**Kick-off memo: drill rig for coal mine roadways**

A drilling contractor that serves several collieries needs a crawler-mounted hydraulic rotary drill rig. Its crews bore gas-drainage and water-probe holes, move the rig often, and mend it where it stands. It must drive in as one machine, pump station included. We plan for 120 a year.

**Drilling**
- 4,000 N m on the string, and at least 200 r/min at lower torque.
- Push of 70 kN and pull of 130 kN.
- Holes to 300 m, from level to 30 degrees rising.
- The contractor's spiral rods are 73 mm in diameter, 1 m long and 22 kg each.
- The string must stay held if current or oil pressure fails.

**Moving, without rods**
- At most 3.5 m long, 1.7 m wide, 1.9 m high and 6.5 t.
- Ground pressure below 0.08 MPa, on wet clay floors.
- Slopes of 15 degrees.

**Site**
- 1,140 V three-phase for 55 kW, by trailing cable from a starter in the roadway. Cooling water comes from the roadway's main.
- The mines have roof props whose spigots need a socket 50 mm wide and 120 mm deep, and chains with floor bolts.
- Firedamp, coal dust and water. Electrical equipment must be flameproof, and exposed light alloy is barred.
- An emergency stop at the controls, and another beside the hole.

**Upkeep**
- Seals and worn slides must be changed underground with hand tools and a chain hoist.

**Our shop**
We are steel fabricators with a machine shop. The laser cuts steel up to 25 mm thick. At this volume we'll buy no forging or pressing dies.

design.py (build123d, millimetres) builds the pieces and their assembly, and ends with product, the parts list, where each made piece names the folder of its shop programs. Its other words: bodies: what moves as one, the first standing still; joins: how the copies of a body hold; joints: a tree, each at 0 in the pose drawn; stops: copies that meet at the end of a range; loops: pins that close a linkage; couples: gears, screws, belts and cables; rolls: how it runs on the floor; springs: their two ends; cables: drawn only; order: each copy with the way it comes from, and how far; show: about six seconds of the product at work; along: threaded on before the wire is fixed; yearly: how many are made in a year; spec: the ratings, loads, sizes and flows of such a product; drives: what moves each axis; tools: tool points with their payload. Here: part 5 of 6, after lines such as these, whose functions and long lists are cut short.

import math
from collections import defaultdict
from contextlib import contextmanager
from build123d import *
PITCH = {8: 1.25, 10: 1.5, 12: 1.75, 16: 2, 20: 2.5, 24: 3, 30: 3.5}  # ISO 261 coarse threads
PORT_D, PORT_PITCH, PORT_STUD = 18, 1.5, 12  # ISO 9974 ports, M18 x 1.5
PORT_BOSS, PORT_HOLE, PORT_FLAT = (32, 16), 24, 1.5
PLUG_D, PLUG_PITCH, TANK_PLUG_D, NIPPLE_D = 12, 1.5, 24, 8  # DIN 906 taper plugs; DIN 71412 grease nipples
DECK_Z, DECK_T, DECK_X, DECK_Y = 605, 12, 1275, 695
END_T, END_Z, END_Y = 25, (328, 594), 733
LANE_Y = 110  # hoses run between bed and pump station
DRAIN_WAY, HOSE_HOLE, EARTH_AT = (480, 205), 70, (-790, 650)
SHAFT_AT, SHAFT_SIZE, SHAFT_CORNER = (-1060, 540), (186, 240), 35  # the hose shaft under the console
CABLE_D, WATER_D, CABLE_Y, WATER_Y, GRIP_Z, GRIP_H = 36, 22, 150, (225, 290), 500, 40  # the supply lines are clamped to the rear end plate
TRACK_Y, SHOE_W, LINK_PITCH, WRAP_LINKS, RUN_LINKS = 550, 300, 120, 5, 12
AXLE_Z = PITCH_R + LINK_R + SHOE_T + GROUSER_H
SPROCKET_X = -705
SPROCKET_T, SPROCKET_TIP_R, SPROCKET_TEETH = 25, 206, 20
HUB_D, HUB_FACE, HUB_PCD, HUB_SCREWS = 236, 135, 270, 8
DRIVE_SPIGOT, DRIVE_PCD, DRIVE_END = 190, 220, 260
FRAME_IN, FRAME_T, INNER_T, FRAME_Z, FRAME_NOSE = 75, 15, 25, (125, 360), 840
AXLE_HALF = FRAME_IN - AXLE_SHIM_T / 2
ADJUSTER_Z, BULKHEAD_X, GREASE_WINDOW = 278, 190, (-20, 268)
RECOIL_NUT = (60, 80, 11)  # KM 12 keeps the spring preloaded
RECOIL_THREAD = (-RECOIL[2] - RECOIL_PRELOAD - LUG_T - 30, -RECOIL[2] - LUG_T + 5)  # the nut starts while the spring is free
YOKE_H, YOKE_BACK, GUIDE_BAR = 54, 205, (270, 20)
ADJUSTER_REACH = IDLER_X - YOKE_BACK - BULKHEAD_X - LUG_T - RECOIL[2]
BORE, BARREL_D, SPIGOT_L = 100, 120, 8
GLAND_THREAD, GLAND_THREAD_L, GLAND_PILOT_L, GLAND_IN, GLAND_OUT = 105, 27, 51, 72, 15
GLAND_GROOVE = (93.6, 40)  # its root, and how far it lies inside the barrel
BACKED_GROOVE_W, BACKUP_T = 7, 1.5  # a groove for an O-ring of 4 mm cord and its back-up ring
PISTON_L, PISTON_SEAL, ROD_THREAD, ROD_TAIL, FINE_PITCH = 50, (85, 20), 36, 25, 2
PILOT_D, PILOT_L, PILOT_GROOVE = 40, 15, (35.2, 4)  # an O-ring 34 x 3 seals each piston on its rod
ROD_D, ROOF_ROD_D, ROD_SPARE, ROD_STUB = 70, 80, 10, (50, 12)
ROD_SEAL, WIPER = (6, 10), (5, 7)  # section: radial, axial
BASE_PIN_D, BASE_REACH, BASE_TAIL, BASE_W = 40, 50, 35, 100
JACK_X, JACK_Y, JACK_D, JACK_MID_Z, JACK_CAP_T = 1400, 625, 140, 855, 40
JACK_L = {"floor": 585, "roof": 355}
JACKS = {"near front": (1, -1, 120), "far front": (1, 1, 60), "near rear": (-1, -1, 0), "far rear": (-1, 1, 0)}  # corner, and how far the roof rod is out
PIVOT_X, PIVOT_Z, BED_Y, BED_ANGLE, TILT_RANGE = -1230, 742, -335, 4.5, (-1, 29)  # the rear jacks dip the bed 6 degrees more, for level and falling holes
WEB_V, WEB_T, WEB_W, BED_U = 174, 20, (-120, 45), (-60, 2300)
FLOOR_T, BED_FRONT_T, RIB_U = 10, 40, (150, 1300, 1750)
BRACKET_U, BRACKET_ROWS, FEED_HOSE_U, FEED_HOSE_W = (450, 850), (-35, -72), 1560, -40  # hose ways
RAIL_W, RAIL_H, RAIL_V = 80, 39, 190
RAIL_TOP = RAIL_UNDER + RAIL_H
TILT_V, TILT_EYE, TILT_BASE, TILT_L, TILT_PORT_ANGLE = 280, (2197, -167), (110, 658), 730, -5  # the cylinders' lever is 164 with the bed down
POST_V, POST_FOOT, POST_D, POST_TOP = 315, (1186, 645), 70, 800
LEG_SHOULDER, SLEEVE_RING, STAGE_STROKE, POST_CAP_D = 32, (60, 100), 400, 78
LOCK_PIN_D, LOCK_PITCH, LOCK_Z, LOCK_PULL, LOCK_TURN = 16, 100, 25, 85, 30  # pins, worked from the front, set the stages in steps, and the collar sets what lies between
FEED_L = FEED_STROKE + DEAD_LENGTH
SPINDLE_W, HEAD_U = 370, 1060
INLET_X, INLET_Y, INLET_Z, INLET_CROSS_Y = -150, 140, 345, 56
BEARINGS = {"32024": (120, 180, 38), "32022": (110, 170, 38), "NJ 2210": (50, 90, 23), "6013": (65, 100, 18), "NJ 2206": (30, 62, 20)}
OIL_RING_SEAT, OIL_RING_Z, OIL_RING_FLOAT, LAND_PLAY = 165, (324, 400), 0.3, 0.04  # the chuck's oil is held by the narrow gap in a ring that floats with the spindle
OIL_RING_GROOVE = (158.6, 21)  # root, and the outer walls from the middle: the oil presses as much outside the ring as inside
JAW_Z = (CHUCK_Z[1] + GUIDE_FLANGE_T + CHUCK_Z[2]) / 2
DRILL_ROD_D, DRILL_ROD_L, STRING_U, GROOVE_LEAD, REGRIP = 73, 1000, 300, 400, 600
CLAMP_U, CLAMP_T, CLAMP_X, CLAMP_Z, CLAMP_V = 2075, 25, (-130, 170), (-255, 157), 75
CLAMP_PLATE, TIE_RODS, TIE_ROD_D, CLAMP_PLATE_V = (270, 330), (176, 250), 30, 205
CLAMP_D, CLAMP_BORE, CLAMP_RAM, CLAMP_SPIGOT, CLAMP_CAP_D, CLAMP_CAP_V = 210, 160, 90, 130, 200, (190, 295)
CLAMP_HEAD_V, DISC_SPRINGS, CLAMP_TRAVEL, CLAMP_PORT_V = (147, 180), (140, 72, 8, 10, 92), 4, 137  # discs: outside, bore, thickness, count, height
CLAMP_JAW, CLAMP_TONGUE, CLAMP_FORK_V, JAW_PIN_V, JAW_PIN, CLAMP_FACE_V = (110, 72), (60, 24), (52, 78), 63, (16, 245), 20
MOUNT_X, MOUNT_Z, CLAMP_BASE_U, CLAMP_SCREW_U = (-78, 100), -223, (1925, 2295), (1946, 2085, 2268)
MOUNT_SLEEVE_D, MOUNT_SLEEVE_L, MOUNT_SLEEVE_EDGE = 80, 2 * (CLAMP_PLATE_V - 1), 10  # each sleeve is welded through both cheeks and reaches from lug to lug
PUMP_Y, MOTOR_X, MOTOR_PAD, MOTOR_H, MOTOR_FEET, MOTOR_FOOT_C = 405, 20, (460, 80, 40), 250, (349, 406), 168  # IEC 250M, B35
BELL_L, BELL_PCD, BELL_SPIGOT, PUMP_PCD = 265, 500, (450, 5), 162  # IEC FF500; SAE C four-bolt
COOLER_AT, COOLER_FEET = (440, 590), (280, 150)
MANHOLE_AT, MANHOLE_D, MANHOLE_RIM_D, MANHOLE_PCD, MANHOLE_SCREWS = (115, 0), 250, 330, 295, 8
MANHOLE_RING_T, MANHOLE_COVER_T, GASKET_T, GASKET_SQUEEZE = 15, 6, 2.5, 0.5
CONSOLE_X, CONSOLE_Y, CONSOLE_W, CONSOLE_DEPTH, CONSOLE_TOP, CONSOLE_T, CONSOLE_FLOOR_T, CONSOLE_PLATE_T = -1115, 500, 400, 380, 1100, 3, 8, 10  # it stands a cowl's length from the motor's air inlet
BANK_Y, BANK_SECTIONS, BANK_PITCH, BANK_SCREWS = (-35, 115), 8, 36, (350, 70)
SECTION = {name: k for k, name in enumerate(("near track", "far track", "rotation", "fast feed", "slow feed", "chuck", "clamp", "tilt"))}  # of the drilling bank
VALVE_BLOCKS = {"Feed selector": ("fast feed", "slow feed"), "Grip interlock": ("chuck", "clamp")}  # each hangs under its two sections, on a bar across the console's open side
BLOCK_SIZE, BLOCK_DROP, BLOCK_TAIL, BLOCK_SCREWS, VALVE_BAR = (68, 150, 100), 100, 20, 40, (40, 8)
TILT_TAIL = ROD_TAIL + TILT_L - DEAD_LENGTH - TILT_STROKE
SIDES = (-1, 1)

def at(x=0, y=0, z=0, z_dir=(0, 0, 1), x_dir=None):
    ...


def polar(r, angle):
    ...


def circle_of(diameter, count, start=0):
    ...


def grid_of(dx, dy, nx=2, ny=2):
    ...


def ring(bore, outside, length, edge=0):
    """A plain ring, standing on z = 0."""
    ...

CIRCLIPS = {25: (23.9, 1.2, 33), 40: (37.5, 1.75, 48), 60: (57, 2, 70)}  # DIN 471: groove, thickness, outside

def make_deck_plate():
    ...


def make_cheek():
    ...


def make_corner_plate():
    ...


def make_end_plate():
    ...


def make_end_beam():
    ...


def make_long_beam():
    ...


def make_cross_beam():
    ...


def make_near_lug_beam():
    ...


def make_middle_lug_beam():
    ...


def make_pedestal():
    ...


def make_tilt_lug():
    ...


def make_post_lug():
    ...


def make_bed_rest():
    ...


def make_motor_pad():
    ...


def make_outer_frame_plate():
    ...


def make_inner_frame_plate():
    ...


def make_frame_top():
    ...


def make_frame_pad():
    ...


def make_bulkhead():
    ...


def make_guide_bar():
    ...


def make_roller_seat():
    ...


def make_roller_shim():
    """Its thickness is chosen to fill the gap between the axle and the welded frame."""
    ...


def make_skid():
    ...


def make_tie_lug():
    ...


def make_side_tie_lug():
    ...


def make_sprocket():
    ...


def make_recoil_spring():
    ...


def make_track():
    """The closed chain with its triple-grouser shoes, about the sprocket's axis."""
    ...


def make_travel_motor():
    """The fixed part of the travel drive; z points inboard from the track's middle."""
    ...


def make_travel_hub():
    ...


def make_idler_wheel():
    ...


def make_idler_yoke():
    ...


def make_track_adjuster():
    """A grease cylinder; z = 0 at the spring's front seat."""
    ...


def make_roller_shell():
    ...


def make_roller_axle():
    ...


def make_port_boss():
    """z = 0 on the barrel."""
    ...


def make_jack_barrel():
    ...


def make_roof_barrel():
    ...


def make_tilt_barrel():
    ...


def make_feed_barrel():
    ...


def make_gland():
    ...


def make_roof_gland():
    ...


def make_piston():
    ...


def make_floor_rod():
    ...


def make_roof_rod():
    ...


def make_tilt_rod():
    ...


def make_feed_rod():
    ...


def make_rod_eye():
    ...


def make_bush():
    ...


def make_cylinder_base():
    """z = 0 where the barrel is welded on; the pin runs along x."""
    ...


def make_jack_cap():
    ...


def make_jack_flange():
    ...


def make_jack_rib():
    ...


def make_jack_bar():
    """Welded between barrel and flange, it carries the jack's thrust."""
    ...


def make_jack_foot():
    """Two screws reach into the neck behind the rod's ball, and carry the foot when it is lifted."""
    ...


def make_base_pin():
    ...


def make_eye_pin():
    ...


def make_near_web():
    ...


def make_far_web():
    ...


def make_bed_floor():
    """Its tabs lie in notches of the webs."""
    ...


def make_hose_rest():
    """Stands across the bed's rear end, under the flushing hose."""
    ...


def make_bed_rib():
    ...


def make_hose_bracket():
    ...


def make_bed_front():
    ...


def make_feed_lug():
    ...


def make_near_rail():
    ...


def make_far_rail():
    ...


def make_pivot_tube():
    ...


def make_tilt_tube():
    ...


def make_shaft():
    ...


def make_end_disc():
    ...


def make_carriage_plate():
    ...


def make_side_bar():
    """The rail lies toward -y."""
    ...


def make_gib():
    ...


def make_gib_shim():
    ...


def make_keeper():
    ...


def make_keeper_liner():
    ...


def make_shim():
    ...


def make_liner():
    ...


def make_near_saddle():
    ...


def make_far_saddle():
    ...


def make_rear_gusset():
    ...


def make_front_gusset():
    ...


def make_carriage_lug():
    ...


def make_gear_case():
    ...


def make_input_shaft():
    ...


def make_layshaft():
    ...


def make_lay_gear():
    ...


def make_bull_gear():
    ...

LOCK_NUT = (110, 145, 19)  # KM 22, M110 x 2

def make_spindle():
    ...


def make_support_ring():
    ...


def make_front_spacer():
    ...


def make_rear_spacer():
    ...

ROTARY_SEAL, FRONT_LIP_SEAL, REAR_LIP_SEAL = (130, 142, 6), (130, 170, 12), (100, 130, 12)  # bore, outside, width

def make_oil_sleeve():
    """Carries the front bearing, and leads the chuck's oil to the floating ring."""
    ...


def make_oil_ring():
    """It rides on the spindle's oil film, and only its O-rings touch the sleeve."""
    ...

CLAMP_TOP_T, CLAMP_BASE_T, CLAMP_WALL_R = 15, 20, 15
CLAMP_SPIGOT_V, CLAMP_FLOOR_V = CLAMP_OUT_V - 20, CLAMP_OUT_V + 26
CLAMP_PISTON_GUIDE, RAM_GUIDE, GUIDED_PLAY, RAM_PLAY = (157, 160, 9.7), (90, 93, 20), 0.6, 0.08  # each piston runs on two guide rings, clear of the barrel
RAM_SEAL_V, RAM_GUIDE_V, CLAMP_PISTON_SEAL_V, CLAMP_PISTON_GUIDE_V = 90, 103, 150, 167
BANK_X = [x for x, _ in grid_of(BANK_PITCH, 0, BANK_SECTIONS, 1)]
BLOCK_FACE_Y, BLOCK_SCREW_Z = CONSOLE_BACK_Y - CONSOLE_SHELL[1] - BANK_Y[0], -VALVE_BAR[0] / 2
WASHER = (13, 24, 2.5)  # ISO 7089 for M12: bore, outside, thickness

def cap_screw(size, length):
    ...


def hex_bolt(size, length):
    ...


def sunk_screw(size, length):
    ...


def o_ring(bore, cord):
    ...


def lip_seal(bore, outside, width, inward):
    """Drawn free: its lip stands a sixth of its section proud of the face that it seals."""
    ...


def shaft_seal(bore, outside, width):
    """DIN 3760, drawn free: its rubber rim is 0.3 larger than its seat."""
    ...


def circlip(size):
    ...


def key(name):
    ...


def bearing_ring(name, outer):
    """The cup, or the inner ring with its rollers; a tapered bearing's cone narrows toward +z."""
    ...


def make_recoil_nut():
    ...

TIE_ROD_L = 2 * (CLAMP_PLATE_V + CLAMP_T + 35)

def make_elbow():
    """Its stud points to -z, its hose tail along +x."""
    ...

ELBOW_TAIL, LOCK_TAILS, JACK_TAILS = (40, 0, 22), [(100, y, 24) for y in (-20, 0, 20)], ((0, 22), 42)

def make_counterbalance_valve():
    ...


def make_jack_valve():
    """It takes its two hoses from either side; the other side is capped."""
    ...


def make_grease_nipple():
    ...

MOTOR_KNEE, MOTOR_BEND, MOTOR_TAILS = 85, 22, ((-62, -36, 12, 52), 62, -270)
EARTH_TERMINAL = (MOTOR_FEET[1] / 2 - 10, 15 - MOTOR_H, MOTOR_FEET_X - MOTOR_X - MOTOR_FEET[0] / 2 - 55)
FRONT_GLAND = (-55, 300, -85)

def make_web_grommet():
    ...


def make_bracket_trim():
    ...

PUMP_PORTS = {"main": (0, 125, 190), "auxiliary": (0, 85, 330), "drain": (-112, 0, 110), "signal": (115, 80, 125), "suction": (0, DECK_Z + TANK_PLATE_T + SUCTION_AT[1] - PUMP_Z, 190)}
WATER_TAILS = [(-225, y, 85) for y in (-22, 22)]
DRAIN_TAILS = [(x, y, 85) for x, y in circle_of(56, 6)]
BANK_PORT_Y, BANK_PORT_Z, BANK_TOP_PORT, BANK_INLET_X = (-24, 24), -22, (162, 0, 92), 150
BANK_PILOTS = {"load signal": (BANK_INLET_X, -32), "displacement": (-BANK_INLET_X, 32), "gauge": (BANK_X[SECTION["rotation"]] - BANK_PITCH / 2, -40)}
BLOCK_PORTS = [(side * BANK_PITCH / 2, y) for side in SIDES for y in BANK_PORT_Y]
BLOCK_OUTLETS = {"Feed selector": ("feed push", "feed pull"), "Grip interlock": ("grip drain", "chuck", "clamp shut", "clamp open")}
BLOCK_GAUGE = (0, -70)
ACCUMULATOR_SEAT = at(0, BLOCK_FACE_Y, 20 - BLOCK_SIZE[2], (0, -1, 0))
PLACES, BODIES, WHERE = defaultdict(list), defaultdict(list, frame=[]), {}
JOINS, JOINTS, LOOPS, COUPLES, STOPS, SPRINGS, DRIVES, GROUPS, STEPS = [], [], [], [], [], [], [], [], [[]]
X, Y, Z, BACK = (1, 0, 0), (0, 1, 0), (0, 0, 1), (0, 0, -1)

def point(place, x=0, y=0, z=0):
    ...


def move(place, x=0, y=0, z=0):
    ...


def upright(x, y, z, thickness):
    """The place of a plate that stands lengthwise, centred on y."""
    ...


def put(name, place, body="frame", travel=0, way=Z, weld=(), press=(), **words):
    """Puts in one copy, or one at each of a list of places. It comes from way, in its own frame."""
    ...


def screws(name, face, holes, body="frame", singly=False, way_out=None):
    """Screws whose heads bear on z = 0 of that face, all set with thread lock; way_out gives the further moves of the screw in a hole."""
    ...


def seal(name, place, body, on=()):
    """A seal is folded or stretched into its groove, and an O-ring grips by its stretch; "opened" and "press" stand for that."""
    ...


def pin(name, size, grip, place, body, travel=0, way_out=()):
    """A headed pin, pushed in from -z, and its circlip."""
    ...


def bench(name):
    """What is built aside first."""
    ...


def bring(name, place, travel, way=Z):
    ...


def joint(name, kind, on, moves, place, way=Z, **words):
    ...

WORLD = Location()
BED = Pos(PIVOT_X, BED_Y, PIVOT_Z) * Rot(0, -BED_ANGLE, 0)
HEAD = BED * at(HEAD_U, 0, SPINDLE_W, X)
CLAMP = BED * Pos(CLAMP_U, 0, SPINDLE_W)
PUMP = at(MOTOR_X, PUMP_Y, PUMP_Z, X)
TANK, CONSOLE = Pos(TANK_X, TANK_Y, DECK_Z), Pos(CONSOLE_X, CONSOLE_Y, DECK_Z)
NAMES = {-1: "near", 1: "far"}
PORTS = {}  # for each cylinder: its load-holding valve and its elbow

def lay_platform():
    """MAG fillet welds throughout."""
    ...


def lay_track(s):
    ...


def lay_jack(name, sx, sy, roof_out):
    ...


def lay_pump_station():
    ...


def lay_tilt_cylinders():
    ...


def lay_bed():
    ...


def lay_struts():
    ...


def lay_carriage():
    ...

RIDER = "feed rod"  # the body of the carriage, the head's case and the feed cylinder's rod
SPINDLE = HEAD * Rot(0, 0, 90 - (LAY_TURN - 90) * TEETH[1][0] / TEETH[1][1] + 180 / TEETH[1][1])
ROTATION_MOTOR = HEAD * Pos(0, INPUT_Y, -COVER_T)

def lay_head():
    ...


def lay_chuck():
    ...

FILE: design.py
def lay_clamp():
    floor, width = RAIL_TOP + CLAMP_BASE_T, CLAMP_PLATE_V + CLAMP_T
    with bench("clamp base"):
        base = put("Clamp base", BED * Pos(sum(CLAMP_BASE_U) / 2, 0, RAIL_TOP), "bed")
        put("Clamp lug", [CLAMP * upright(x, s * (width - CLAMP_T / 2), MOUNT_Z, CLAMP_T) for x in MOUNT_X for s in SIDES], "bed", 30, Y, [base])
    bring("clamp base", BED, 100)
    screws("Hex bolt M16x50", BED * Pos(0, 0, floor), [(u, s * RAIL_V) for u in CLAMP_SCREW_U for s in SIDES], "bed")
    with bench("clamp"):
        lid = put("Clamp top", CLAMP * Pos(0, 0, CLAMP_Z[1] - CLAMP_TOP_T), "bed")
        cheeks = [put("Clamp cheek", CLAMP * upright(0, s * (CLAMP_V + CLAMP_T / 2), 0, CLAMP_T), "bed", 30, (0, 0, -s), [lid]) for s in SIDES]
        put("Mount sleeve", [CLAMP * at(x, -MOUNT_SLEEVE_L / 2, MOUNT_Z, Y) for x in MOUNT_X], "bed", MOUNT_SLEEVE_L, BACK, cheeks)
        for x, way in ((CLAMP_X[0] - CLAMP_T, BACK), (CLAMP_X[1], Z)):
            wall = put("Clamp wall", CLAMP * at(x, 0, 0, X), "bed", 30, way, [lid, *cheeks])
        put("Rod guide", WHERE[wall] * Pos(0, 0, CLAMP_T), "bed", 50, press=[wall])
        for s in SIDES:
            name, axis = f"{NAMES[s]} clamp jaw", CLAMP * at(z_dir=(0, s, 0), x_dir=BACK)
            with bench(f"{NAMES[s]} clamp barrel"):
                barrel_copy = put("Clamp barrel", axis * Rot(0, 0, 90 * s), "bed")
                seal("Ram seal", axis * Pos(0, 0, RAM_SEAL_V), "bed")
                seal("Ram guide ring", axis * Pos(0, 0, RAM_GUIDE_V), "bed")
                put("Ram wiper", axis * Pos(0, 0, CLAMP_SPIGOT_V), "bed", 20, BACK, press=[barrel_copy])
            bring(f"{NAMES[s]} clamp barrel", axis, 40)
            with bench(f"{NAMES[s]} clamp piston"):
                piston = put("Clamp piston", axis, name)
                seal("Clamp piston seal", axis * Pos(0, 0, CLAMP_PISTON_SEAL_V), name)
                seal("Clamp piston guide ring", axis * Pos(0, 0, CLAMP_PISTON_GUIDE_V), name)
            bring(f"{NAMES[s]} clamp piston", axis, 150)
            stack = put("Disc springs", axis * Pos(0, 0, CLAMP_HEAD_V[1]), "bed", 100)
            SPRINGS.append({"copy": stack, "from": [name, point(axis, z=CLAMP_HEAD_V[1])], "to": ["bed", point(axis, z=CLAMP_HEAD_V[1] + DISC_SPRINGS[4])]})
            with bench(f"{NAMES[s]} spring cap"):
                cap = put("Spring cap", axis, "bed")
                put("Clamp plate", CLAMP * upright(0, s * (width - CLAMP_T / 2), 0, CLAMP_T), "bed", 100, (0, 0, -s), [cap])
                seal("O-ring 154x3", axis * Pos(0, 0, CLAMP_HEAD_V[1] + 5), "bed", [cap])
            bring(f"{NAMES[s]} spring cap", axis, 100)
            put("Clamp jaw", axis * Pos(0, 0, CLAMP_TRAVEL), name, path=[move(axis, z=-40), move(CLAMP, -300)])
            JOINS.append([put("Jaw pin", CLAMP * Pos(0, s * JAW_PIN_V, 0), name, 210), piston, "rests"])
            PORTS[name] = [put("Elbow", place, "bed", 15) for place in (axis * Pos(0, 0, CLAMP_CAP_V[1]), CLAMP * at(PORT_FLAT - CLAMP_D / 2, s * CLAMP_PORT_V, 0, (-1, 0, 0), BACK))]
            joint(name, "slide", "bed", name, axis, BACK, range=[0, CLAMP_TRAVEL])
            STOPS.append({"joint": name, "at": 0, "between": [piston, cap]})
            DRIVES.append({"joint": name, "by": [barrel_copy, piston], "rated": 60000, "peak": 200000, "speed": 4})
        put("Tie rod", [CLAMP * upright(x, -TIE_ROD_L / 2, z, 0) for x, z in grid_of(*TIE_RODS)], "bed", TIE_ROD_L)
        put("Slotted nut", [CLAMP * at(x, s * width, z, (0, s, 0)) for s in SIDES for x, z in grid_of(*TIE_RODS)], "bed", 40)  # their split pins are left out
    bring("clamp", BED, 150)
    for x in MOUNT_X:
        pin("Mount pin", BASE_PIN_D, 2 * width, CLAMP * at(x, -width, MOUNT_Z, Y), "bed")


STRING = SPINDLE * Pos(0, 0, STRING_U - HEAD_U)


def lay_string():
    for k in range(3):
        put("Drill rod", STRING * Pos(0, 0, k * DRILL_ROD_L), "string", 2100 if k == 0 else 1100)
    put("Flushing swivel", STRING, "string", 70, BACK)
    joint("string", "slide", "spindle", "string", SPINDLE * Pos(0, 0, JAW_Z), range=[0, REGRIP], holds_by=["Chuck jaw-1", "Drill rod-2"], comes_out=True)


lay_platform()
for side_sign in SIDES:
    lay_track(side_sign)
for jack_name, jack in JACKS.items():
    lay_jack(jack_name, *jack)
lay_tilt_cylinders()
lay_bed()
lay_carriage()
lay_head()
lay_chuck()
lay_clamp()
lay_struts()
lay_pump_station()
lay_string()


# ---------------------------------------------------------------- hoses and cables

CABLES = []
PAINTED, BLACK = "#d2d4d6 paint", "black rubber"
THIN, MEDIUM, STOUT, THICK = 18, 22, 25, 32  # ISO 18752 hoses for 28 MPa, DN 10, 13, 16 and four-spiral DN 19, which bend to R 65, 90, 100 and 120
PIPE, WIDE_PIPE = 14, 20  # precision steel tube 14 x 2 and 20 x 3, 40 MPa


def hose(diameter, corners, finish=BLACK, sweep=4.5):
    """A hose along straight legs between corners (body, point), each rounded to a radius of sweep diameters."""
    spots = [Vector(*spot) for _, spot in corners]
    legs = [b - a for a, b in zip(spots, spots[1:])]
    wanted = [0, *[sweep * diameter * math.tan(math.radians(a.get_angle(b)) / 2) for a, b in zip(legs, legs[1:])], 0]
    through = []
    for k, leg in enumerate(legs):
        way, share = leg.normalized(), min(1, leg.length / (wanted[k] + wanted[k + 1] + 1e-6))
        start, end = spots[k] + way * wanted[k] * share, spots[k + 1] - way * wanted[k + 1] * share
        for (body, _), spot in zip(corners[k:k + 2], (start, end)[:1 + ((end - start).length > 1)]):
            if not through or (spot - Vector(*through[-1][1])).length > 2:
                through.append([body, [round(v, 1) for v in spot], [round(v, 3) for v in way]])
    through[-1][0] = corners[-1][0]
    CABLES.append({"d": diameter, "finish": finish, "through": through})


def via(body, place, *spots):
    return [(body, point(place, *spot)) for spot in spots]


def into(body, place, tail, way, lead=75):
    """The last leg of a hose: it meets its tail against the way that this points."""
    return via(body, place, Vector(tail) + Vector(way) * lead, tail)


def legs_from(start, *spots):
    """The first legs of a hose; None keeps the last value."""
    way = [start]
    for spot in spots:
        way.append(tuple(old if v is None else v for old, v in zip(way[-1], spot)))
    return via("frame", WORLD, *way)


def work_port(bank, section, port):
    return CONSOLE_X + BANK_X[section], CONSOLE_Y + BANK_Y[bank] + BANK_PORT_Y[port], CONSOLE_TOP + BANK_PORT_Z


def from_bank(bank, section, port, *spots):
    return legs_from(work_port(bank, section, port), *spots)


OUTLETS = {  # in the console; all point down
    **{name: work_port(0, SECTION["rotation"], port) for port, name in enumerate(("turn right", "turn left"))},
    **{name: point(WHERE["Valve bank-1"], x, y, BANK_PORT_Z) for name, (x, y) in BANK_PILOTS.items()},
    **{name: point(WHERE[f"{block}-1"], x, y, -BLOCK_SIZE[2] - BLOCK_TAIL) for block, names in BLOCK_OUTLETS.items() for name, (x, y) in zip(names, BLOCK_PORTS)},
}


def link_pipe(name, body):
    """From a cylinder's valve to its other port, so that no hose holds a load."""
    valve, elbow = (WHERE[copy] for copy in PORTS[name])
    hose(PIPE, via(body, valve, LOCK_TAILS[1]) + via(body, elbow, ELBOW_TAIL), PAINTED)


def round_jack(*turns):
    """Corners about the near front jack: radius, angle, height."""
    return via("frame", Pos(JACK_X, -JACK_Y), *[(*polar(r, angle), z) for r, angle, z in turns])


COILS = {  # the near front jack's hoses are over-long, and hang coiled on it
    ("roof", 0): ((125, -45, 1150), (112, -72, 1020), (118, -100, 800), (135, -112, 630), (150, -55, 570), (180, 5, 570), (185, 40, 640), (150, 75, 480), (150, 80, 300)),
    ("roof", 1): ((160, -38, 1130), (150, -5, 930), (150, 40, 860), (125, 100, 900), (125, 160, 880), (130, -140, 840), (125, -85, 935), (135, -25, 975), (190, 18, 860), (160, -25, 770), (150, -85, 715), (150, -145, 705), (140, 155, 745), (150, 100, 720), (175, 70, 560), (175, 85, 300)),
    ("floor", 0): ((175, -45, 800), (205, -15, 620), (215, 20, 480), (190, 15, 370), (170, 55, 300)),
    ("floor", 1): ((170, -52, 770), (160, -25, 500), (150, -5, 400), (210, 15, 310), (230, 50, 300)),
}


def lay_jack_hoses():
    for j, (name, (sx, sy, _)) in enumerate(JACKS.items()):
        for e, end in enumerate(("roof", "floor")):
            jack, section = f"{name} {end} jack", 7 - 2 * j - e
            valve = WHERE[PORTS[jack][0]]
            link_pipe(jack, "frame")
            for port in (0, 1):
                strand = 2 * (1 - e) + 1 - port
                low, y = 300 - 20 * j, sy * (JACK_Y - 115 - 20 * strand)
                x = SHAFT_AT[0] + (section - 3.5) * 20
                way = from_bank(1, section, port, (None, None, 980), (x, None, 760), (None, None, low - 20 * port))
                if sx > 0:
                    lane = sy * (20 + 20 * strand)
                    way += via("frame", WORLD, (x, lane, low - 20 * port), (-950, lane, 362), (600, lane, 362), (1080, y, 300))
                elif sy < 0:
                    way += via("frame", WORLD, (x, y, low - 20 * port))
                if name == "near front":
                    way += round_jack(*reversed(COILS[end, port])) + via("frame", valve, (JACK_TAILS[0][port], -JACK_TAILS[1], LOCK_TAILS[1][2]))
                else:
                    tail = (JACK_TAILS[0][port], -sx * sy * JACK_TAILS[1], LOCK_TAILS[1][2])
                    x, _, z = point(valve, *tail)
                    way += via("frame", WORLD, *[(sx * 1250, y, low - 20 * port)] * (sx < 0 < sy), (x, y, low - 20 * port * (sx < 0)), (x, y, z)) + via("frame", valve, tail)
                hose(THIN, way, PAINTED, 6 if name == "near front" else 4.5)


def lay_track_hoses():
    for section, s in enumerate(SIDES):
        for port, e in enumerate(SIDES):
            x, y, z = SHAFT_AT[0] + 50 * section + 25 * port - 70, s * (TRACK_Y - DRIVE_END - 100 - 25 * port), AXLE_Z - 70 - 25 * section
            way = from_bank(0, section, port, (None, None, 1030), (None, SHAFT_AT[1] - 8 + 28 * port, 900), (x, None, 700), (None, None, z), (None, y, None), (SPROCKET_X + 35 * e, None, AXLE_Z))
            hose(MEDIUM, way + via("frame", WORLD, (SPROCKET_X + 35 * e, s * (TRACK_Y - DRIVE_END), AXLE_Z)))
        x, y, end = DRAIN_WAY[0], DRAIN_WAY[1] + 12 * s, s * (TRACK_Y - DRIVE_END)
        hose(THIN, from_drains(5 - section, x, (x, y, 680), (x, y, 440), (250, y, 440), (-400, s * 215, 440), (SPROCKET_X, s * 215, 440), (SPROCKET_X, s * 215, AXLE_Z), (SPROCKET_X, end, AXLE_Z)))


def lay_tilt_hoses():
    """Twin hoses leave a Y-piece on each port; the Y-pieces are left out."""
    for s in SIDES:
        name, body = f"{NAMES[s]} tilt", f"{NAMES[s]} tilt barrel"
        link_pipe(name, body)
        for port in (0, 1):
            z, lane = DECK_Z + 12 + 20 * port, LANE_Y + 10 * s
            valve, tail = WHERE[PORTS[name][0]], LOCK_TAILS[2 - 2 * port]
            way = from_bank(0, SECTION["tilt"], port, (None, None, 740 - 25 * port), (None, lane, None), (-700, None, z))
            way += via("frame", WORLD, *([(-150, lane, z), (-150, BED_Y - 30, z), (0, BED_Y - 30, z)] if s < 0 else [(-80, lane, z + 10), (60, 200, z + 50)]))
            hose(THIN, way + via(body, valve, (tail[0] + 75, tail[1] - 30, tail[2] + 150)) + into(body, valve, tail, X))


def from_drains(tail, *spots):
    """The first legs of a case drain hose, from the tank."""
    x, y, z = point(WHERE["Drain manifold-1"], *DRAIN_TAILS[tail])
    return via("frame", WORLD, (x, y, z), *[(spot, y, z) if isinstance(spot, int) else spot for spot in spots])


def drain_lane(tail, end):
    """A drain hose from the tank, along the motor to x = end; gives its legs and its height."""
    z = 775 + 25 * tail
    return from_drains(tail, 420, (250, LANE_Y, z), (end, LANE_Y, z)), z


def to_bed(outlet, port, v, w, z=None):
    """From an outlet in the console at height z, or without one from the tank, to the bed close by its pivot, and along it through the brackets."""
    if outlet is None:
        x = -1060 + 40 * port
        start, z = drain_lane(port, -700)
        start += via("frame", WORLD, (x, LANE_Y + 70, z), (x, BED_Y + v, z))
    else:
        start = legs_from(OUTLETS[outlet], (None, None, z or 745 - 40 * port), (None, BED_Y + v, None))
    return start + via("bed", BED, (BRACKET_U[0] - 40, v, w), (BRACKET_U[1] + 40, v, w))


def lay_bed_hoses():
    link_pipe("feed", "bed")
    valve = WHERE[PORTS["feed"][0]]
    for port, outlet in enumerate(BLOCK_OUTLETS["Feed selector"]):
        tail, row, w = LOCK_TAILS[2 - 2 * port], BRACKET_ROWS[port], FEED_HOSE_W + 13 - 26 * port
        through_web = via("bed", BED, (FEED_HOSE_U - 160, 310, w), (FEED_HOSE_U, 310, w), (FEED_HOSE_U, BARREL_D / 2 + PORT_BOSS[1] + tail[2], w))
        hose(STOUT, to_bed(outlet, port, 275, row) + through_web + into("bed", valve, tail, X))
    for s in SIDES:  # twin hoses leave a Y-piece on each port; the Y-pieces are left out
        cap, barrel_port = (WHERE[copy] for copy in PORTS[f"{NAMES[s]} clamp jaw"])
        v = 234 + 10 * s
        over = [(1850, v + 40, -70), (1850, v + 70, 130), (1870, 0, 150), (1870, -CLAMP_PORT_V, 150)] if s < 0 else [(1880, v + 70, -70), (1880, v + 60, 130), (1900, CLAMP_PORT_V, 170)]
        hose(THIN, to_bed("clamp open", 1, v, BRACKET_ROWS[1]) + via("bed", BED, (1700, v, BRACKET_ROWS[1]), *over) + into("bed", barrel_port, ELBOW_TAIL, X, 90))
        loop = [(980, v + 10, -40), (1100, v + 10, -160), (1220, 60, -155), (1235, -200, -140), (1255, -392, -155), (1400, -400, -235), (1580, -385, -240), (1740, -365, -100), (1840, -350, 60), (1940, -330, 270)] if s < 0 else [(1350, v, -55), (1750, v + 60, -50), (1960, 317, 200)]
        hose(THIN, to_bed("clamp shut", 0, v, BRACKET_ROWS[0]) + via("bed", BED, *loop) + into("bed", cap, ELBOW_TAIL, X, 70), "#9a9c9e paint", 8 if s < 0 else 4)


def lay_head_hoses():
    """They roll in a loop beside the carriage as it feeds."""
    def rise(outlet, port, v, z, low=None):
        return to_bed(outlet, port, v, BRACKET_ROWS[port], low) + via(RIDER, HEAD, (v, -330, z + 200), (v, 60, z + 200), (v - 70, 290, z))
    for port, x in enumerate(MOTOR_TAILS[0][2:][::-1]):
        hose(THICK, rise(("turn right", "turn left")[port], port, 390, 390 + 50 * port) + via(RIDER, HEAD, (170, 410 + 45 * port, 370 + 30 * port), (126, 410 + 36 * port, 100), (132, 410 + 36 * port, -110)) + into(RIDER, ROTATION_MOTOR, (x, *MOTOR_TAILS[1:]), Z, 50), PAINTED)
    for port, x in enumerate(MOTOR_TAILS[0][:2]):  # case drain and displacement control
        hose(THIN, rise((None, "displacement")[port], port, 350, 420 + 40 * port, 665) + via(RIDER, HEAD, (90, 375 + 20 * port, 440), (-105, 365 + 20 * port, 440), (-120, 365 + 20 * port, 0), (-122, 395 + 20 * port, -190)) + into(RIDER, ROTATION_MOTOR, (x, *MOTOR_TAILS[1:]), Z, 50), PAINTED)
    hose(THIN, rise("chuck", 0, 315, 350) + via(RIDER, HEAD, (150, 350, 250), (162, 380, -60), (125, 485, -105), (-142, 485, -105), (-142, 330, -40), (INLET_X, 265, 130)) + into(RIDER, HEAD, (INLET_X, INLET_Y + 80, INLET_Z - 55), BACK), PAINTED)
    hose(MEDIUM, to_bed(None, 1, 315, BRACKET_ROWS[1]) + via(RIDER, HEAD, (315, -360, 520), (315, 0, 520), (315, 190, 520)) + into(RIDER, WHERE[PORTS["oil sleeve"][0]], ELBOW_TAIL, X, 150))  # the sleeve's leak oil
    hose(60, via("string", STRING, (0, 0, -170)) + via(RIDER, BED, (-200, 0, SPINDLE_W)) + via("frame", WORLD, (-1900, -400, 640), (-2300, -550, 30), (-2200, -1000, 30)), sweep=6)  # flushing water

def lay_supply():
    pump, top = PUMP * Pos(0, 0, BELL_L), CONSOLE * Pos(0, 0, CONSOLE_TOP - DECK_Z)
    rear = -DECK_X - END_T - GRIP_H
    hose(52, via("frame", pump, PUMP_PORTS["suction"]) + via("frame", WHERE["Suction valve-1"], (0, 0, 75)))
    for port, diameter, side, lane, z in (("main", THICK, -1, 200, 1310), ("auxiliary", THIN, 1, 285, 1345)):  # they enter the console through its open side
        x, (end_x, end_y, end_z) = point(pump, *PUMP_PORTS[port])[0], point(top, side * BANK_INLET_X, BANK_Y[0], BANK_PORT_Z)
        hose(diameter, via("frame", pump, PUMP_PORTS[port]) + via("frame", WORLD, (x, PUMP_Y, z), (end_x, lane, z), (end_x, lane, 850), (end_x, end_y, 850), (end_x, end_y, end_z)))
    x, _, z = BANK_TOP_PORT
    hose(PIPE, via("frame", top, (x, BANK_Y[0], z), (x, BANK_Y[0], z + 70), (x, BANK_Y[1], z + 70), (x, BANK_Y[1], z)), "zinc steel")
    x, y, z = point(pump, *PUMP_PORTS["signal"])
    hose(12, legs_from(OUTLETS["load signal"], (None, None, 925), (None, 345, None), (-840, 210, None), (None, None, 1275), (x, y, None), (None, None, z)))
    for block, sections in VALVE_BLOCKS.items():
        for section in sections:
            for port in (0, 1):
                hose(WIDE_PIPE if section == "fast feed" else PIPE, from_bank(0, SECTION[section], port, (None, None, point(WHERE[f"{block}-1"], z=BLOCK_TAIL)[2])), "zinc steel")
    drain, _ = drain_lane(3, -700)
    hose(THIN, legs_from(OUTLETS["grip drain"], (None, None, 780), (None, LANE_Y, 850)) + drain[::-1])  # chuck and clamp are dumped free of return pressure
    for bank, y in enumerate(CONSOLE_Y + y for y in BANK_Y):
        inlet, z = (COOLER_AT[0] - COOLER_FEET[0] / 2, COOLER_AT[1], DECK_Z + 170), 1360 + 30 * bank
        hose(THICK - 4, via("frame", top, (-BANK_TOP_PORT[0], BANK_Y[bank], BANK_TOP_PORT[2])) + via("frame", WORLD, (CONSOLE_X - BANK_TOP_PORT[0], y, z + 70), (-700, 660, z + 40), (inlet[0], 660, 1230), (*inlet[:2], 950), inlet))  # the returns meet in a Y-piece, which is left out
    x, y, z = point(pump, *PUMP_PORTS["drain"])
    hose(THIN, from_drains(2, 550, (x, y - 75, z), (x, y, z)))
    for k, tail in enumerate(WATER_TAILS):  # cooling water from the roadway's main, and back
        x, y, z = point(Pos(*COOLER_AT, DECK_Z), *tail)
        lane, low, out = 500 + 25 * k, DECK_Z + WATER_D / 2 + 1, WATER_Y[k]
        hose(WATER_D, via("frame", WORLD, (x, y, z), (x - 60, y, z), (90, lane, low), (-680 - 30 * k, lane, low), (-800 - 30 * k, out, low), (-1150, out, low), (rear, out, low + 40), (rear, out, WATER_D / 2), (-1900, out, WATER_D / 2)))
    hose(9, into("frame", PUMP, EARTH_TERMINAL, BACK, 25)[::-1] + into("frame", WHERE["Earth lug-1"], (45, 0, 5), X, 25), "green plastic")
    outlet = (COOLER_AT[0] + COOLER_FEET[0] / 2, COOLER_AT[1], DECK_Z + 170)
    hose(THICK + 6, via("frame", WORLD, outlet, (*outlet[:2], 1000)) + into("frame", WHERE["Return filter-1"], (75, 0, 35), X, 190))
    for k, start in enumerate((OUTLETS["gauge"], *(point(WHERE[f"{block}-1"], *BLOCK_GAUGE, BLOCK_TAIL) for block in VALVE_BLOCKS))):
        gauge = WHERE[f"Gauge-{k + 1}"]
        x, y, _ = point(gauge, z=-90)
        hose(6, legs_from(start, (None, None, 1050), (x, y, None)) + into("frame", gauge, (0, 0, -55), BACK, 35))
    glands = [(side * 55, 280, -395) for side in SIDES]
    for copy, way, gland, lead in (("Stop button-1", ((CONSOLE_X + 177, 500, 1033), (CONSOLE_X + 177, 230, 1033), (-740, 220, 1175), (-580, 350, 1175)), glands[0], BACK), ("Stop button-2", ((660, 170, 1310), (370, 350, 1195)), FRONT_GLAND, Z)):
        hose(12, into("frame", WHERE[copy], (0, 0, -55), BACK, 55)[::-1] + via("frame", WORLD, *way) + into("frame", PUMP, gland, lead, 90), "blue plastic")
    hose(CABLE_D, via("frame", PUMP, glands[1]) + via("frame", WORLD, (-550, 460, 1175), (-730, CABLE_Y, 1230), (rear, CABLE_Y, 950), (rear, CABLE_Y, CABLE_D / 2), (-1900, CABLE_Y, CABLE_D / 2)), sweep=6)  # trailing cable


lay_jack_hoses()
lay_track_hoses()
lay_tilt_hoses()
lay_bed_hoses()
lay_head_hoses()
lay_supply()

# ---------------------------------------------------------------- materials and bought parts

S355, S235, C45, CRMO, CASE_STEEL, IRON, BRONZE = "structural steel S355", "mild steel S235", "steel C45", "alloy steel 42CrMo4", "case-hardening steel 16MnCr5", "ductile iron", "phosphor bronze"
WHITE, GREY, RED, STEEL = "#e2e4e2 paint", "#45464a paint", "#7d2820 paint", "blackened steel"
MADE = {
    (S355, WHITE): "Deck plate, Cheek, Corner plate, End plate, End beam, Long beam, Near lug beam, Middle lug beam, Pedestal, Tilt lug, Post lug, Motor pad, Bed rest, Jack barrel, Roof barrel, Jack cap, Jack flange, Jack rib, Jack bar, Port boss, Tilt barrel, Feed barrel, Cylinder base, "
                   "Rod eye, Near web, Far web, Bed floor, Bed rib, Hose bracket, Hose rest, Bed front, Feed lug, Pivot tube, Tilt tube, End disc, Collar, Collar cap, Post, Post cap, Post sleeve, Sleeve ring, Post leg, Leg eye, Carriage plate, Side bar, "
                   "Near saddle, Far saddle, Rear gusset, Front gusset, Carriage lug, Case cover, Front plate, Bearing drum, Drum cover, Rear cap, Clamp cheek, Clamp wall, Clamp top, Clamp plate, Spring cap, Clamp base, Clamp lug, Mount sleeve",
    (S355, GREY): "Cross beam, Outer frame plate, Inner frame plate, Frame top, Frame pad, Bulkhead, Guide bar, Roller seat, Skid, Tie lug, Side tie lug, Jack foot",
    (S355, "chrome"): "Tilt rod, Feed rod",
    (CRMO, "chrome"): "Floor rod, Roof rod, Clamp piston",
    (S355, "steel"): "Near rail, Far rail, Front spacer, Rear spacer",
    (S235, RED): "Tank front wall, Tank rear wall, Tank floor, Tank lid, Tank boss, Manhole ring, Manhole cover, Stop post",
    (S235, WHITE): "Console shell, Console floor, Console top, Gauge panel, Valve bar",
    ("steel DC01", "steel"): "Shim, Gib shim, Bearing shim, Lay shim, Roller shim",
    (C45, GREY): "Sprocket",
    (C45, WHITE): "Keeper, Clamp barrel",
    (CRMO, WHITE): "Chuck back, Chuck shell, Chuck front, Collar beam",
    (CRMO, "zinc steel"): "Shaft, Base pin, Eye pin, Foot pin, Mount pin, Jaw pin",
    (CRMO, "steel"): "Spindle, Jaw guide",
    (CASE_STEEL, "steel"): "Input shaft, Layshaft, Lay gear, Bull gear, Chuck jaw, Clamp jaw",
    (IRON, WHITE): "Gear case, Oil sleeve, Gland, Roof gland, Rod guide",
    (IRON, "cast iron"): "Piston, Oil ring",
    (BRONZE, "bronze"): "Bush, Liner, Keeper liner, Gib, Support ring",
    ("spring steel", STEEL): "Recoil spring, Jaw spring",
    ("rubber NBR", "black rubber"): "Rubber sleeve",
}


def thread(male, d, pitch, start, end):
    return {"male": male, "d": d, "pitch": pitch, "from": list(start), "to": list(end)}


def axial(male, d, pitch, z0, z1):
    return thread(male, d, pitch, (0, 0, z0), (0, 0, z1))


def holes_of(d, holes, z0, z1):
    return [thread(False, d, PITCH[d], (x, y, z0), (x, y, z1)) for x, y in holes]


piston_thread = lambda tail: axial(True, ROD_THREAD, FINE_PITCH, tail - PILOT_L, tail + PISTON_L - PILOT_L - 5)
THREADS = {  # between made pieces; each is locked with thread lock
    **{name: [axial(False, GLAND_THREAD, FINE_PITCH, length, length - GLAND_THREAD_L)] for name, length in (("Jack barrel", JACK_L["floor"]), ("Roof barrel", JACK_L["roof"]), ("Tilt barrel", TILT_L), ("Feed barrel", FEED_L))},
    **{name: [axial(True, GLAND_THREAD, FINE_PITCH, 2 - GLAND_THREAD_L, -5)] for name in ("Gland", "Roof gland")},
    "Piston": [axial(False, ROD_THREAD, FINE_PITCH, -PILOT_L, PISTON_L - PILOT_L - 1)],
    "Floor rod": [piston_thread(ROD_TAIL)], "Roof rod": [piston_thread(ROD_TAIL)], "Tilt rod": [piston_thread(TILT_TAIL)], "Feed rod": [piston_thread(ROD_TAIL)],
}


def bought(name, finish, kg=None, material="steel", **words):
    return {"bought": name, "finish": finish, "material": material, **({"grams": round(kg * 1000)} if kg else {}), **words}


def rubber(name):
    return bought(name, "black rubber", material="rubber NBR")


port_stud = [axial(True, PORT_D, PORT_PITCH, 0, -PORT_STUD)]
boss_stud = [axial(True, 60, FINE_PITCH, 0, -18)]
block_threads = [thread(False, 10, PITCH[10], *[(side * BLOCK_SCREWS / 2, BLOCK_FACE_Y + y, BLOCK_SCREW_Z) for y in (0, 20)]) for side in SIDES]
TRAVEL_DRIVE = "travel drive: 28 ml/r hydraulic piston motor in a planetary gearbox 50:1, with spring brake 4500 N m"
PISTON_MOTOR = "variable bent-axis hydraulic piston motor 160 ml/r, 25 MPa, 590 N m"
MINE_MOTOR = "flameproof three-phase induction motor IEC 250M B35, 55 kW, 1140 V, 1480 rpm, 355 N m, with thermal protector"
PUMPS = "tandem variable piston pump: 71 ml/r, load-sensing, cut-off at 25 MPa, and 10 ml/r, pressure-compensated at 21 MPa; both rated 28 MPa"
STANDARDS = {"Cap screw": "ISO4762", "Thread lock screw": "ISO4762", "Drive screw": "ISO4762", "Hex bolt": "ISO4017", "Track bolt": "ISO4017", "Sunk screw": "ISO10642", "Dowel": "ISO2338", "Washer": "ISO7089"}
BOUGHT = {
    **{name: {"bought": f"{STANDARDS[kind]} {size}", "finish": STEEL if kind in ("Drive screw", "Track bolt") else WHITE} for name in PLACES for kind, _, size in [name.rpartition(" ")] if kind in STANDARDS},
    **{name: {"bought": "ORING " + name.split()[1], "material": "rubber NBR"} for name in PLACES if name.startswith("O-ring")},
    **{f"Circlip {size}": bought(f"circlip DIN 471 {size}", STEEL, material="spring steel", flexible=True) for size in CIRCLIPS},
    **{f"Bearing {name} {part}": bought(f"{'tapered roller' if name.startswith('32') else 'roller' if name.startswith('NJ') else 'ball'} bearing {name}{'' if name.startswith('32') else ' C3'}, {' x '.join(map(str, size))}", "steel")
       for name, size in BEARINGS.items() for part in ("outer", "inner")},
    **{f"Rod seal {d}": rubber(f"rod seal {d} x {d + 2 * ROD_SEAL[0]} x {ROD_SEAL[1]}") for d in (ROD_D, ROOF_ROD_D)},
    **{f"Wiper {d}": rubber(f"wiper seal {d} x {d + 2 * WIPER[0]} x {WIPER[1]}") for d in (ROD_D, ROOF_ROD_D)},
    "Piston seal": rubber("compact piston seal with guide rings 100 x 85 x 20"),
    "Clamp piston seal": rubber("piston seal 160 x 145 x 14"),
    "Ram seal": rubber("rod seal 90 x 102 x 10"),
    "Ram wiper": rubber("wiper seal 90 x 100 x 7"),
    **{name: bought("split guide ring of fabric-reinforced strip {} x {} x {}".format(*size), "brown plastic", material="phenolic laminate", flexible=True) for name, size in (("Ram guide ring", RAM_GUIDE), ("Clamp piston guide ring", CLAMP_PISTON_GUIDE))},
    **{name: bought(f"scarf-cut back-up ring {root} x {bore} x {BACKUP_T}, 40 MPa", "white plastic", material="PTFE", flexible=True)
       for name, root, bore in (("Gland back-up ring", GLAND_GROOVE[0], BORE), ("Oil ring back-up ring", OIL_RING_GROOVE[0], OIL_RING_SEAT))},
    "Lay seal": rubber("shaft seal DIN 3760 60 x 80 x 8"),
    "Rotary seal": rubber("rotary slipper seal 130 x 142 x 6"),
    "Front lip seal": rubber("shaft seal DIN 3760 130 x 170 x 12"),
    "Rear lip seal": rubber("shaft seal DIN 3760 100 x 130 x 12"),
    "Cap screw M24x150": bought("socket cap screw M24 x 150, 12.9", WHITE, threads=[axial(True, 24, PITCH[24], -90, -150)]),
    **{name: bought(f"taper pipe plug DIN 906 M{d} x {PLUG_PITCH}, set in thread sealant", "steel", threads=[axial(True, d, PLUG_PITCH, 0, -length)]) for name, d, length in (("Oil plug", PLUG_D, 10), ("Tank plug", TANK_PLUG_D, 12))},
    **{f"Lock pin {grip}": bought(f"ball lock pin {LOCK_PIN_D} x {grip}", "stainless steel", material="stainless steel") for grip in (POST_D, SLEEVE_RING[0])},
    "Breather": bought("gearbox breather plug M12 x 1.5", "zinc steel", threads=[axial(True, PLUG_D, PLUG_PITCH, 0, -12)]),
    "Inspection plug": bought("hexagon-head taper plug DIN 909 M18 x 1.5, set in thread sealant", STEEL, threads=[axial(True, PORT_D, PORT_PITCH, 0, -8)]),
    "Tie rod": bought(f"threaded rod DIN 976 M30 x {TIE_ROD_L}, 8.8", WHITE, threads=[axial(True, TIE_ROD_D, PITCH[TIE_ROD_D], 0, -TIE_ROD_L)]),
    "Slotted nut": bought("castle nut DIN 935 M30", WHITE, threads=[axial(False, TIE_ROD_D, PITCH[TIE_ROD_D], 0, 24)]),
    "Lock nut": bought("lock nut KM 22", "steel", threads=[axial(False, LOCK_NUT[0], FINE_PITCH, 0, LOCK_NUT[2])]),
    "Tab washer": bought("tab washer DIN 5406 MB 22", "steel"),
    "Diamond pin": bought("diamond dowel pin 20 m6 x 50, hardened and ground", "steel"),
    "Grease nipple": bought("grease nipple DIN 71412 A M8 x 1.25", "zinc steel", threads=[axial(True, NIPPLE_D, PITCH[NIPPLE_D], 0, -5.5)]),
    "Spindle key": bought("parallel key DIN 6885 A 32 x 18 x 90", "steel"),
    "Lay key": bought("parallel key DIN 6885 A 18 x 11 x 70", "steel"),
    "Disc springs": bought("stack of ten disc springs DIN 2093 A 140, 112 long when free", STEEL, 7, "spring steel"),
    "Track": bought("steel track chain, 34 links of 120 pitch with shoes 300 wide", "#3c3b39 paint", 270),
    "Travel motor": bought(TRAVEL_DRIVE, GREY, 42, threads=holes_of(16, circle_of(DRIVE_PCD, HUB_SCREWS), FRAME_IN, FRAME_IN - 22)),
    "Travel hub": bought(TRAVEL_DRIVE, GREY, 43, threads=holes_of(16, circle_of(HUB_PCD, HUB_SCREWS), SPROCKET_T / 2, SPROCKET_T / 2 + 22)),
    "Idler wheel": bought("front idler with yoke and sealed bearings", GREY, 30),
    "Idler yoke": bought("front idler with yoke and sealed bearings", GREY, 8, threads=[thread(False, 24, PITCH[24], *[(x - YOKE_BACK, ADJUSTER_Z - AXLE_Z, 0) for x in (0, 20)])]),
    "Track adjuster": bought("grease cylinder for track tension", STEEL, 8, threads=[axial(True, RECOIL_NUT[0], FINE_PITCH, *RECOIL_THREAD), axial(True, 24, PITCH[24], ADJUSTER_REACH, ADJUSTER_REACH + 18)]),
    "Recoil nut": bought("lock nut KM 12", STEEL, threads=[axial(False, RECOIL_NUT[0], FINE_PITCH, 0, RECOIL_NUT[2])]),
    "Roller shell": bought("bottom track roller 120 with sealed bearings", GREY, 9),
    "Roller axle": bought("bottom track roller 120 with sealed bearings", GREY, 2, threads=[axial(False, 12, PITCH[12], s * AXLE_HALF, s * (AXLE_HALF - 26)) for s in SIDES]),
    "Elbow": bought("hydraulic elbow fitting M18 x 1.5", WHITE, threads=port_stud),
    "Counterbalance valve": bought("double counterbalance valve, 120 l/min, set to 28 MPa, pilot ratio 4.5, banjo mount M18 x 1.5", WHITE, threads=port_stud),
    "Jack valve": bought("double pilot-operated check valve with side ports, 35 MPa, banjo mount M18 x 1.5", WHITE, threads=port_stud),
    "Chuck filter": bought("in-line pressure filter 31.5 MPa, M18 x 1.5", WHITE, 1.8, threads=[axial(True, PORT_D, PORT_PITCH, 0, -12)]),
    "Rotation motor": bought(PISTON_MOTOR, WHITE, 62),
    "Rotation motor shaft": bought(PISTON_MOTOR, "steel"),
    "Electric motor": bought(MINE_MOTOR, WHITE, 515),
    "Electric motor shaft": bought(MINE_MOTOR, "steel"),
    "Coupling": bought("jaw coupling, size 75, bores 65 and 32", "steel", 14),
    "Bell housing": bought("cast-iron pump bell housing FF500 to SAE C", WHITE, 62, "cast iron", threads=holes_of(12, circle_of(PUMP_PCD, 4, 45), BELL_L, BELL_L - 25) + holes_of(16, circle_of(BELL_PCD, 8, 22.5), 0, 28)),
    "Tandem pump": bought(PUMPS, WHITE, 44),
    "Pump shaft": bought(PUMPS, "steel"),
    "Oil cooler": bought("shell-and-tube oil cooler, water-cooled, 15 kW", WHITE, 16),
    "Suction valve": bought("suction shut-off valve, M60 x 2", STEEL, 2, threads=[*boss_stud, axial(True, 48, FINE_PITCH, -40, -60)]),
    "Suction strainer": bought("suction strainer 160 l/min, M48 x 2", "zinc steel", 0.8, threads=[axial(False, 48, FINE_PITCH, -40, -63)]),
    "Manhole gasket": rubber(f"flat gasket {MANHOLE_D} x {MANHOLE_RIM_D} x {GASKET_T} for a tank's cleaning cover"),
    **{name: bought(f"heavy rubber-lined clamp DIN 3015-2 for {d} mm, with weld plate", "zinc steel", 0.5) for name, d in (("Cable clamp", CABLE_D), ("Hose clamp", WATER_D))},
    "Sight glass": bought("oil sight glass with thermometer, M60 x 2", "zinc steel", 0.4, threads=boss_stud),
    "Drain manifold": bought("six-way manifold for drain hoses, M60 x 2", "zinc steel", 1.2, threads=boss_stud),
    "Toothed washer": bought("toothed lock washer DIN 6798 A 13", "zinc steel", material="spring steel"),
    "Earth lug": bought("cable lug 25 mm2 for M12", "tin", material="copper"),
    **{name: rubber(f"rubber grommet for a hole {HOSE_HOLE}, plate {t}") for name, t in (("Deck grommet", DECK_T), ("Web grommet", WEB_T))},
    **{name: rubber(f"rubber edge trim for plate {t}") for name, t in (("Shaft trim", DECK_T + CONSOLE_FLOOR_T), ("Bracket trim", FLOOR_T))},
    "Return filter": bought("tank-top return filter 160 l/min, M60 x 2", RED, 3.5, threads=boss_stud),
    "Filler cap": bought("filler breather, M60 x 2", RED, 0.6, threads=boss_stud),
    "Valve bank": bought("eight-section directional valve with two inlets: four load-sensing compensated sections with a load-signal outlet, relief 28 MPa, and four closed-centre sections with reducing valves, relief 23 MPa; "
                         "a hand-set pilot reducing valve with its own outlet; "
                         "spring-centred hand levers, those of rotation, slow feed, chuck and clamp with detents that only oil pressure holds", STEEL, 32),
    "Jack bank": bought("eight-section closed-centre directional valve, 25 MPa, spring-centred hand levers", STEEL, 28),
    "Feed selector": bought("pilot-operated 6/2 diverter valve with shuttle valves for its pilot and a gauge, 90 l/min, 31.5 MPa, spring return", "zinc steel", 6.5, threads=block_threads),
    "Grip interlock": bought("cartridge valve block: check valve, pilot-operated dump valve and two 3/2 sequence valves set to 6 and 12 MPa, 40 l/min, 35 MPa", "zinc steel", 7,
                             threads=[*block_threads, thread(False, PORT_D, PORT_PITCH, point(ACCUMULATOR_SEAT), point(ACCUMULATOR_SEAT, z=-PORT_STUD - 2))]),
    "Accumulator": bought("hydraulic diaphragm accumulator 0.32 l, 21 MPa, filled with nitrogen to 9 MPa, M18 x 1.5", STEEL, 1.4, threads=port_stud),
    "Gauge": bought("panel pressure gauge 63, 40 MPa, with its clamp", "stainless steel", 0.25),
    "Stop button": bought("flameproof latching emergency stop button in the pilot circuit of the starter's contactor, with its clamp", "red plastic", 0.3, "plastic"),
    "Drill rod": bought("spiral-groove drill rod 73 x 1000", "steel", 22, prop=True, threads=[axial(True, 55, 5, 0, -45), axial(False, 55, 5, DRILL_ROD_L, DRILL_ROD_L - 48)]),
    "Flushing swivel": bought("flushing swivel for 73 mm rods", "#6b6e66 paint", prop=True, threads=[axial(False, 55, 5, 0, -48)]),
}


def placed(name, piece):
    return [place * piece for place in PLACES[name]]


if __name__ == "__main__":
    assembly = Compound(children=[
        *placed("Deck plate", make_deck_plate()),  # Deck plate
        *placed("Long beam", make_long_beam()),  # Long beam
        *placed("End beam", make_end_beam()),  # End beam
        *placed("Cheek", make_cheek()),  # Cheek
        *placed("Corner plate", make_corner_plate()),  # Corner plate
        *placed("Near lug beam", make_near_lug_beam()),  # Near lug beam
        *placed("Middle lug beam", make_middle_lug_beam()),  # Middle lug beam
        *placed("End plate", make_end_plate()),  # End plate
        *placed("Cross beam", make_cross_beam()),  # Cross beam
        *placed("Frame top", make_frame_top()),  # Frame top
        *placed("Bulkhead", make_bulkhead()),  # Bulkhead
        *placed("Inner frame plate", make_inner_frame_plate()),  # Inner frame plate
        *placed("Guide bar", make_guide_bar()),  # Guide bar
        *placed("Roller seat", make_roller_seat()),  # Roller seat
        *placed("Outer frame plate", make_outer_frame_plate()),  # Outer frame plate
        *placed("Skid", make_skid()),  # Skid
        *placed("Frame pad", make_frame_pad()),  # Frame pad
        *placed("Tie lug", make_tie_lug()),  # Tie lug
        *placed("Side tie lug", make_side_tie_lug()),  # Side tie lug
        *placed("Pedestal", make_pedestal()),  # Pedestal
        *placed("Tilt lug", make_tilt_lug()),  # Tilt lug
        *placed("Post lug", make_post_lug()),  # Post lug
        *placed("Motor pad", make_motor_pad()),  # Motor pad
        *placed("Bed rest", make_bed_rest()),  # Bed rest
        *placed("Recoil spring", make_recoil_spring()),  # Recoil spring
        *placed("Track adjuster", make_track_adjuster()),  # Track adjuster
        *placed("Recoil nut", make_recoil_nut()),  # Recoil nut
        *placed("Idler yoke", make_idler_yoke()),  # Idler yoke
        *placed("Idler wheel", make_idler_wheel()),  # Idler wheel
        *placed("Roller axle", make_roller_axle()),  # Roller axle
        *placed("Roller shell", make_roller_shell()),  # Roller shell
        *placed("Roller shim", make_roller_shim()),  # Roller shim
        *placed("Track bolt M12x45", hex_bolt(12, 45)),  # Track bolt M12x45
        *placed("Track bolt M12x35", hex_bolt(12, 35)),  # Track bolt M12x35
        *placed("Travel motor", make_travel_motor()),  # Travel motor
        *placed("Travel hub", make_travel_hub()),  # Travel hub
        *placed("Drive screw M16x45", cap_screw(16, 45)),  # Drive screw M16x45
        *placed("Sprocket", make_sprocket()),  # Sprocket
        *placed("Track", make_track()),  # Track
        *placed("Jack cap", make_jack_cap()),  # Jack cap
        *placed("Jack barrel", make_jack_barrel()),  # Jack barrel
        *placed("Roof barrel", make_roof_barrel()),  # Roof barrel
        *placed("Jack rib", make_jack_rib()),  # Jack rib
        *placed("Jack bar", make_jack_bar()),  # Jack bar
        *placed("Jack flange", make_jack_flange()),  # Jack flange
        *placed("Port boss", make_port_boss()),  # Port boss
        *placed("Gland", make_gland()),  # Gland
        *placed("O-ring 92x4", o_ring(92, 4)),  # O-ring 92x4
        *placed("Gland back-up ring", ring(GLAND_GROOVE[0], BORE, BACKUP_T)),  # Gland back-up ring
        *placed("Rod seal 70", lip_seal(ROD_D, ROD_D + 2 * ROD_SEAL[0], ROD_SEAL[1], inward=True)),  # Rod seal 70
        *placed("Wiper 70", lip_seal(ROD_D, ROD_D + 2 * WIPER[0], WIPER[1], inward=True)),  # Wiper 70
        *placed("Floor rod", make_floor_rod()),  # Floor rod
        *placed("O-ring 34x3", o_ring(34, 3)),  # O-ring 34x3
        *placed("Piston", make_piston()),  # Piston
        *placed("Piston seal", lip_seal(PISTON_SEAL[0], BORE, PISTON_SEAL[1], inward=False)),  # Piston seal
        *placed("Jack valve", make_jack_valve()),  # Jack valve
        *placed("Elbow", make_elbow()),  # Elbow
        *placed("Roof gland", make_roof_gland()),  # Roof gland
        *placed("Rod seal 80", lip_seal(ROOF_ROD_D, ROOF_ROD_D + 2 * ROD_SEAL[0], ROD_SEAL[1], inward=True)),  # Rod seal 80
        *placed("Wiper 80", lip_seal(ROOF_ROD_D, ROOF_ROD_D + 2 * WIPER[0], WIPER[1], inward=True)),  # Wiper 80
        *placed("Roof rod", make_roof_rod()),  # Roof rod
        *placed("Jack foot", make_jack_foot()),  # Jack foot
        *placed("Thread lock screw M10x16", cap_screw(10, 16)),  # Thread lock screw M10x16
        *placed("Cap screw M20x40", cap_screw(20, 40)),  # Cap screw M20x40
        *placed("Cylinder base", make_cylinder_base()),  # Cylinder base
        *placed("Tilt barrel", make_tilt_barrel()),  # Tilt barrel
        *placed("Tilt rod", make_tilt_rod()),  # Tilt rod
        *placed("Rod eye", make_rod_eye()),  # Rod eye
        *placed("Bush", make_bush()),  # Bush
        *placed("Grease nipple", make_grease_nipple()),  # Grease nipple
        *placed("Counterbalance valve", make_counterbalance_valve()),  # Counterbalance valve
        *placed("Base pin", make_base_pin()),  # Base pin
        *placed("Circlip 40", circlip(40)),  # Circlip 40
        *placed("Bed floor", make_bed_floor()),  # Bed floor
        *placed("Bed rib", make_bed_rib()),  # Bed rib
        *placed("Bed front", make_bed_front()),  # Bed front
        *placed("Feed lug", make_feed_lug()),  # Feed lug
        *placed("Near web", make_near_web()),  # Near web
        *placed("Far web", make_far_web()),  # Far web
        *placed("Pivot tube", make_pivot_tube()),  # Pivot tube
        *placed("Tilt tube", make_tilt_tube()),  # Tilt tube
        *placed("Near rail", make_near_rail()),  # Near rail
        *placed("Far rail", make_far_rail()),  # Far rail
        *placed("Hose rest", make_hose_rest()),  # Hose rest
        *placed("Hose bracket", make_hose_bracket()),  # Hose bracket
        *placed("Bracket trim", make_bracket_trim()),  # Bracket trim
        *placed("Web grommet", make_web_grommet()),  # Web grommet
        *placed("Shaft", make_shaft()),  # Shaft
        *placed("End disc", make_end_disc()),  # End disc
        *placed("Sunk screw M12x35", sunk_screw(12, 35)),  # Sunk screw M12x35
        *placed("Feed barrel", make_feed_barrel()),  # Feed barrel
        *placed("Feed rod", make_feed_rod()),  # Feed rod
        *placed("Carriage plate", make_carriage_plate()),  # Carriage plate
        *placed("Side bar", make_side_bar()),  # Side bar
        *placed("Carriage lug", make_carriage_lug()),  # Carriage lug
        *placed("Near saddle", make_near_saddle()),  # Near saddle
        *placed("Rear gusset", make_rear_gusset()),  # Rear gusset
        *placed("Front gusset", make_front_gusset()),  # Front gusset
        *placed("Far saddle", make_far_saddle()),  # Far saddle
        *placed("Liner", make_liner()),  # Liner
        *placed("Sunk screw M8x20", sunk_screw(8, 20)),  # Sunk screw M8x20
        *placed("Gib shim", make_gib_shim()),  # Gib shim
        *placed("Gib", make_gib()),  # Gib
        *placed("Eye pin", make_eye_pin()),  # Eye pin
        *placed("Circlip 60", circlip(60)),  # Circlip 60
        *placed("Shim", make_shim()),  # Shim
        *placed("Keeper liner", make_keeper_liner()),  # Keeper liner
        *placed("Keeper", make_keeper()),  # Keeper
        *placed("Hex bolt M16x50", hex_bolt(16, 50)),  # Hex bolt M16x50
        *placed("Oil sleeve", make_oil_sleeve()),  # Oil sleeve
        *placed("Rotary seal", lip_seal(*ROTARY_SEAL, inward=True)),  # Rotary seal
        *placed("Oil ring", make_oil_ring()),  # Oil ring
        *placed("O-ring 157x4", o_ring(157, 4)),  # O-ring 157x4
        *placed("Oil ring back-up ring", ring(OIL_RING_GROOVE[0], OIL_RING_SEAT, BACKUP_T)),  # Oil ring back-up ring
        *placed("Thread lock screw M8x30", cap_screw(8, 30)),  # Thread lock screw M8x30
        *placed("O-ring 220x5", o_ring(220, 5)),  # O-ring 220x5
        *placed("Front lip seal", shaft_seal(*FRONT_LIP_SEAL)),  # Front lip seal
        *placed("Spindle", make_spindle()),  # Spindle
        *placed("Support ring", make_support_ring()),  # Support ring
        *placed("Bearing 32024 outer", bearing_ring("32024", outer=True)),  # Bearing 32024 outer
        *placed("Bearing 32024 inner", bearing_ring("32024", outer=False)),  # Bearing 32024 inner
        *placed("Front spacer", make_front_spacer()),  # Front spacer
        *placed("Spindle key", key("spindle")),  # Spindle key
        *placed("Layshaft", make_layshaft()),  # Layshaft
        *placed("Lay key", key("lay")),  # Lay key
        *placed("Lay gear", make_lay_gear()),  # Lay gear
        *placed("Gear case", make_gear_case()),  # Gear case
        *placed("Input shaft", make_input_shaft()),  # Input shaft
        *placed("Washer M12", ring(*WASHER)),  # Washer M12
        *placed("Hex bolt M12x50", hex_bolt(12, 50)),  # Hex bolt M12x50
        *placed("Bull gear", make_bull_gear()),  # Bull gear
        *placed("Rear spacer", make_rear_spacer()),  # Rear spacer
        *placed("Bearing NJ 2210 outer", bearing_ring("NJ 2210", outer=True)),  # Bearing NJ 2210 outer
        *placed("Bearing NJ 2210 inner", bearing_ring("NJ 2210", outer=False)),  # Bearing NJ 2210 inner
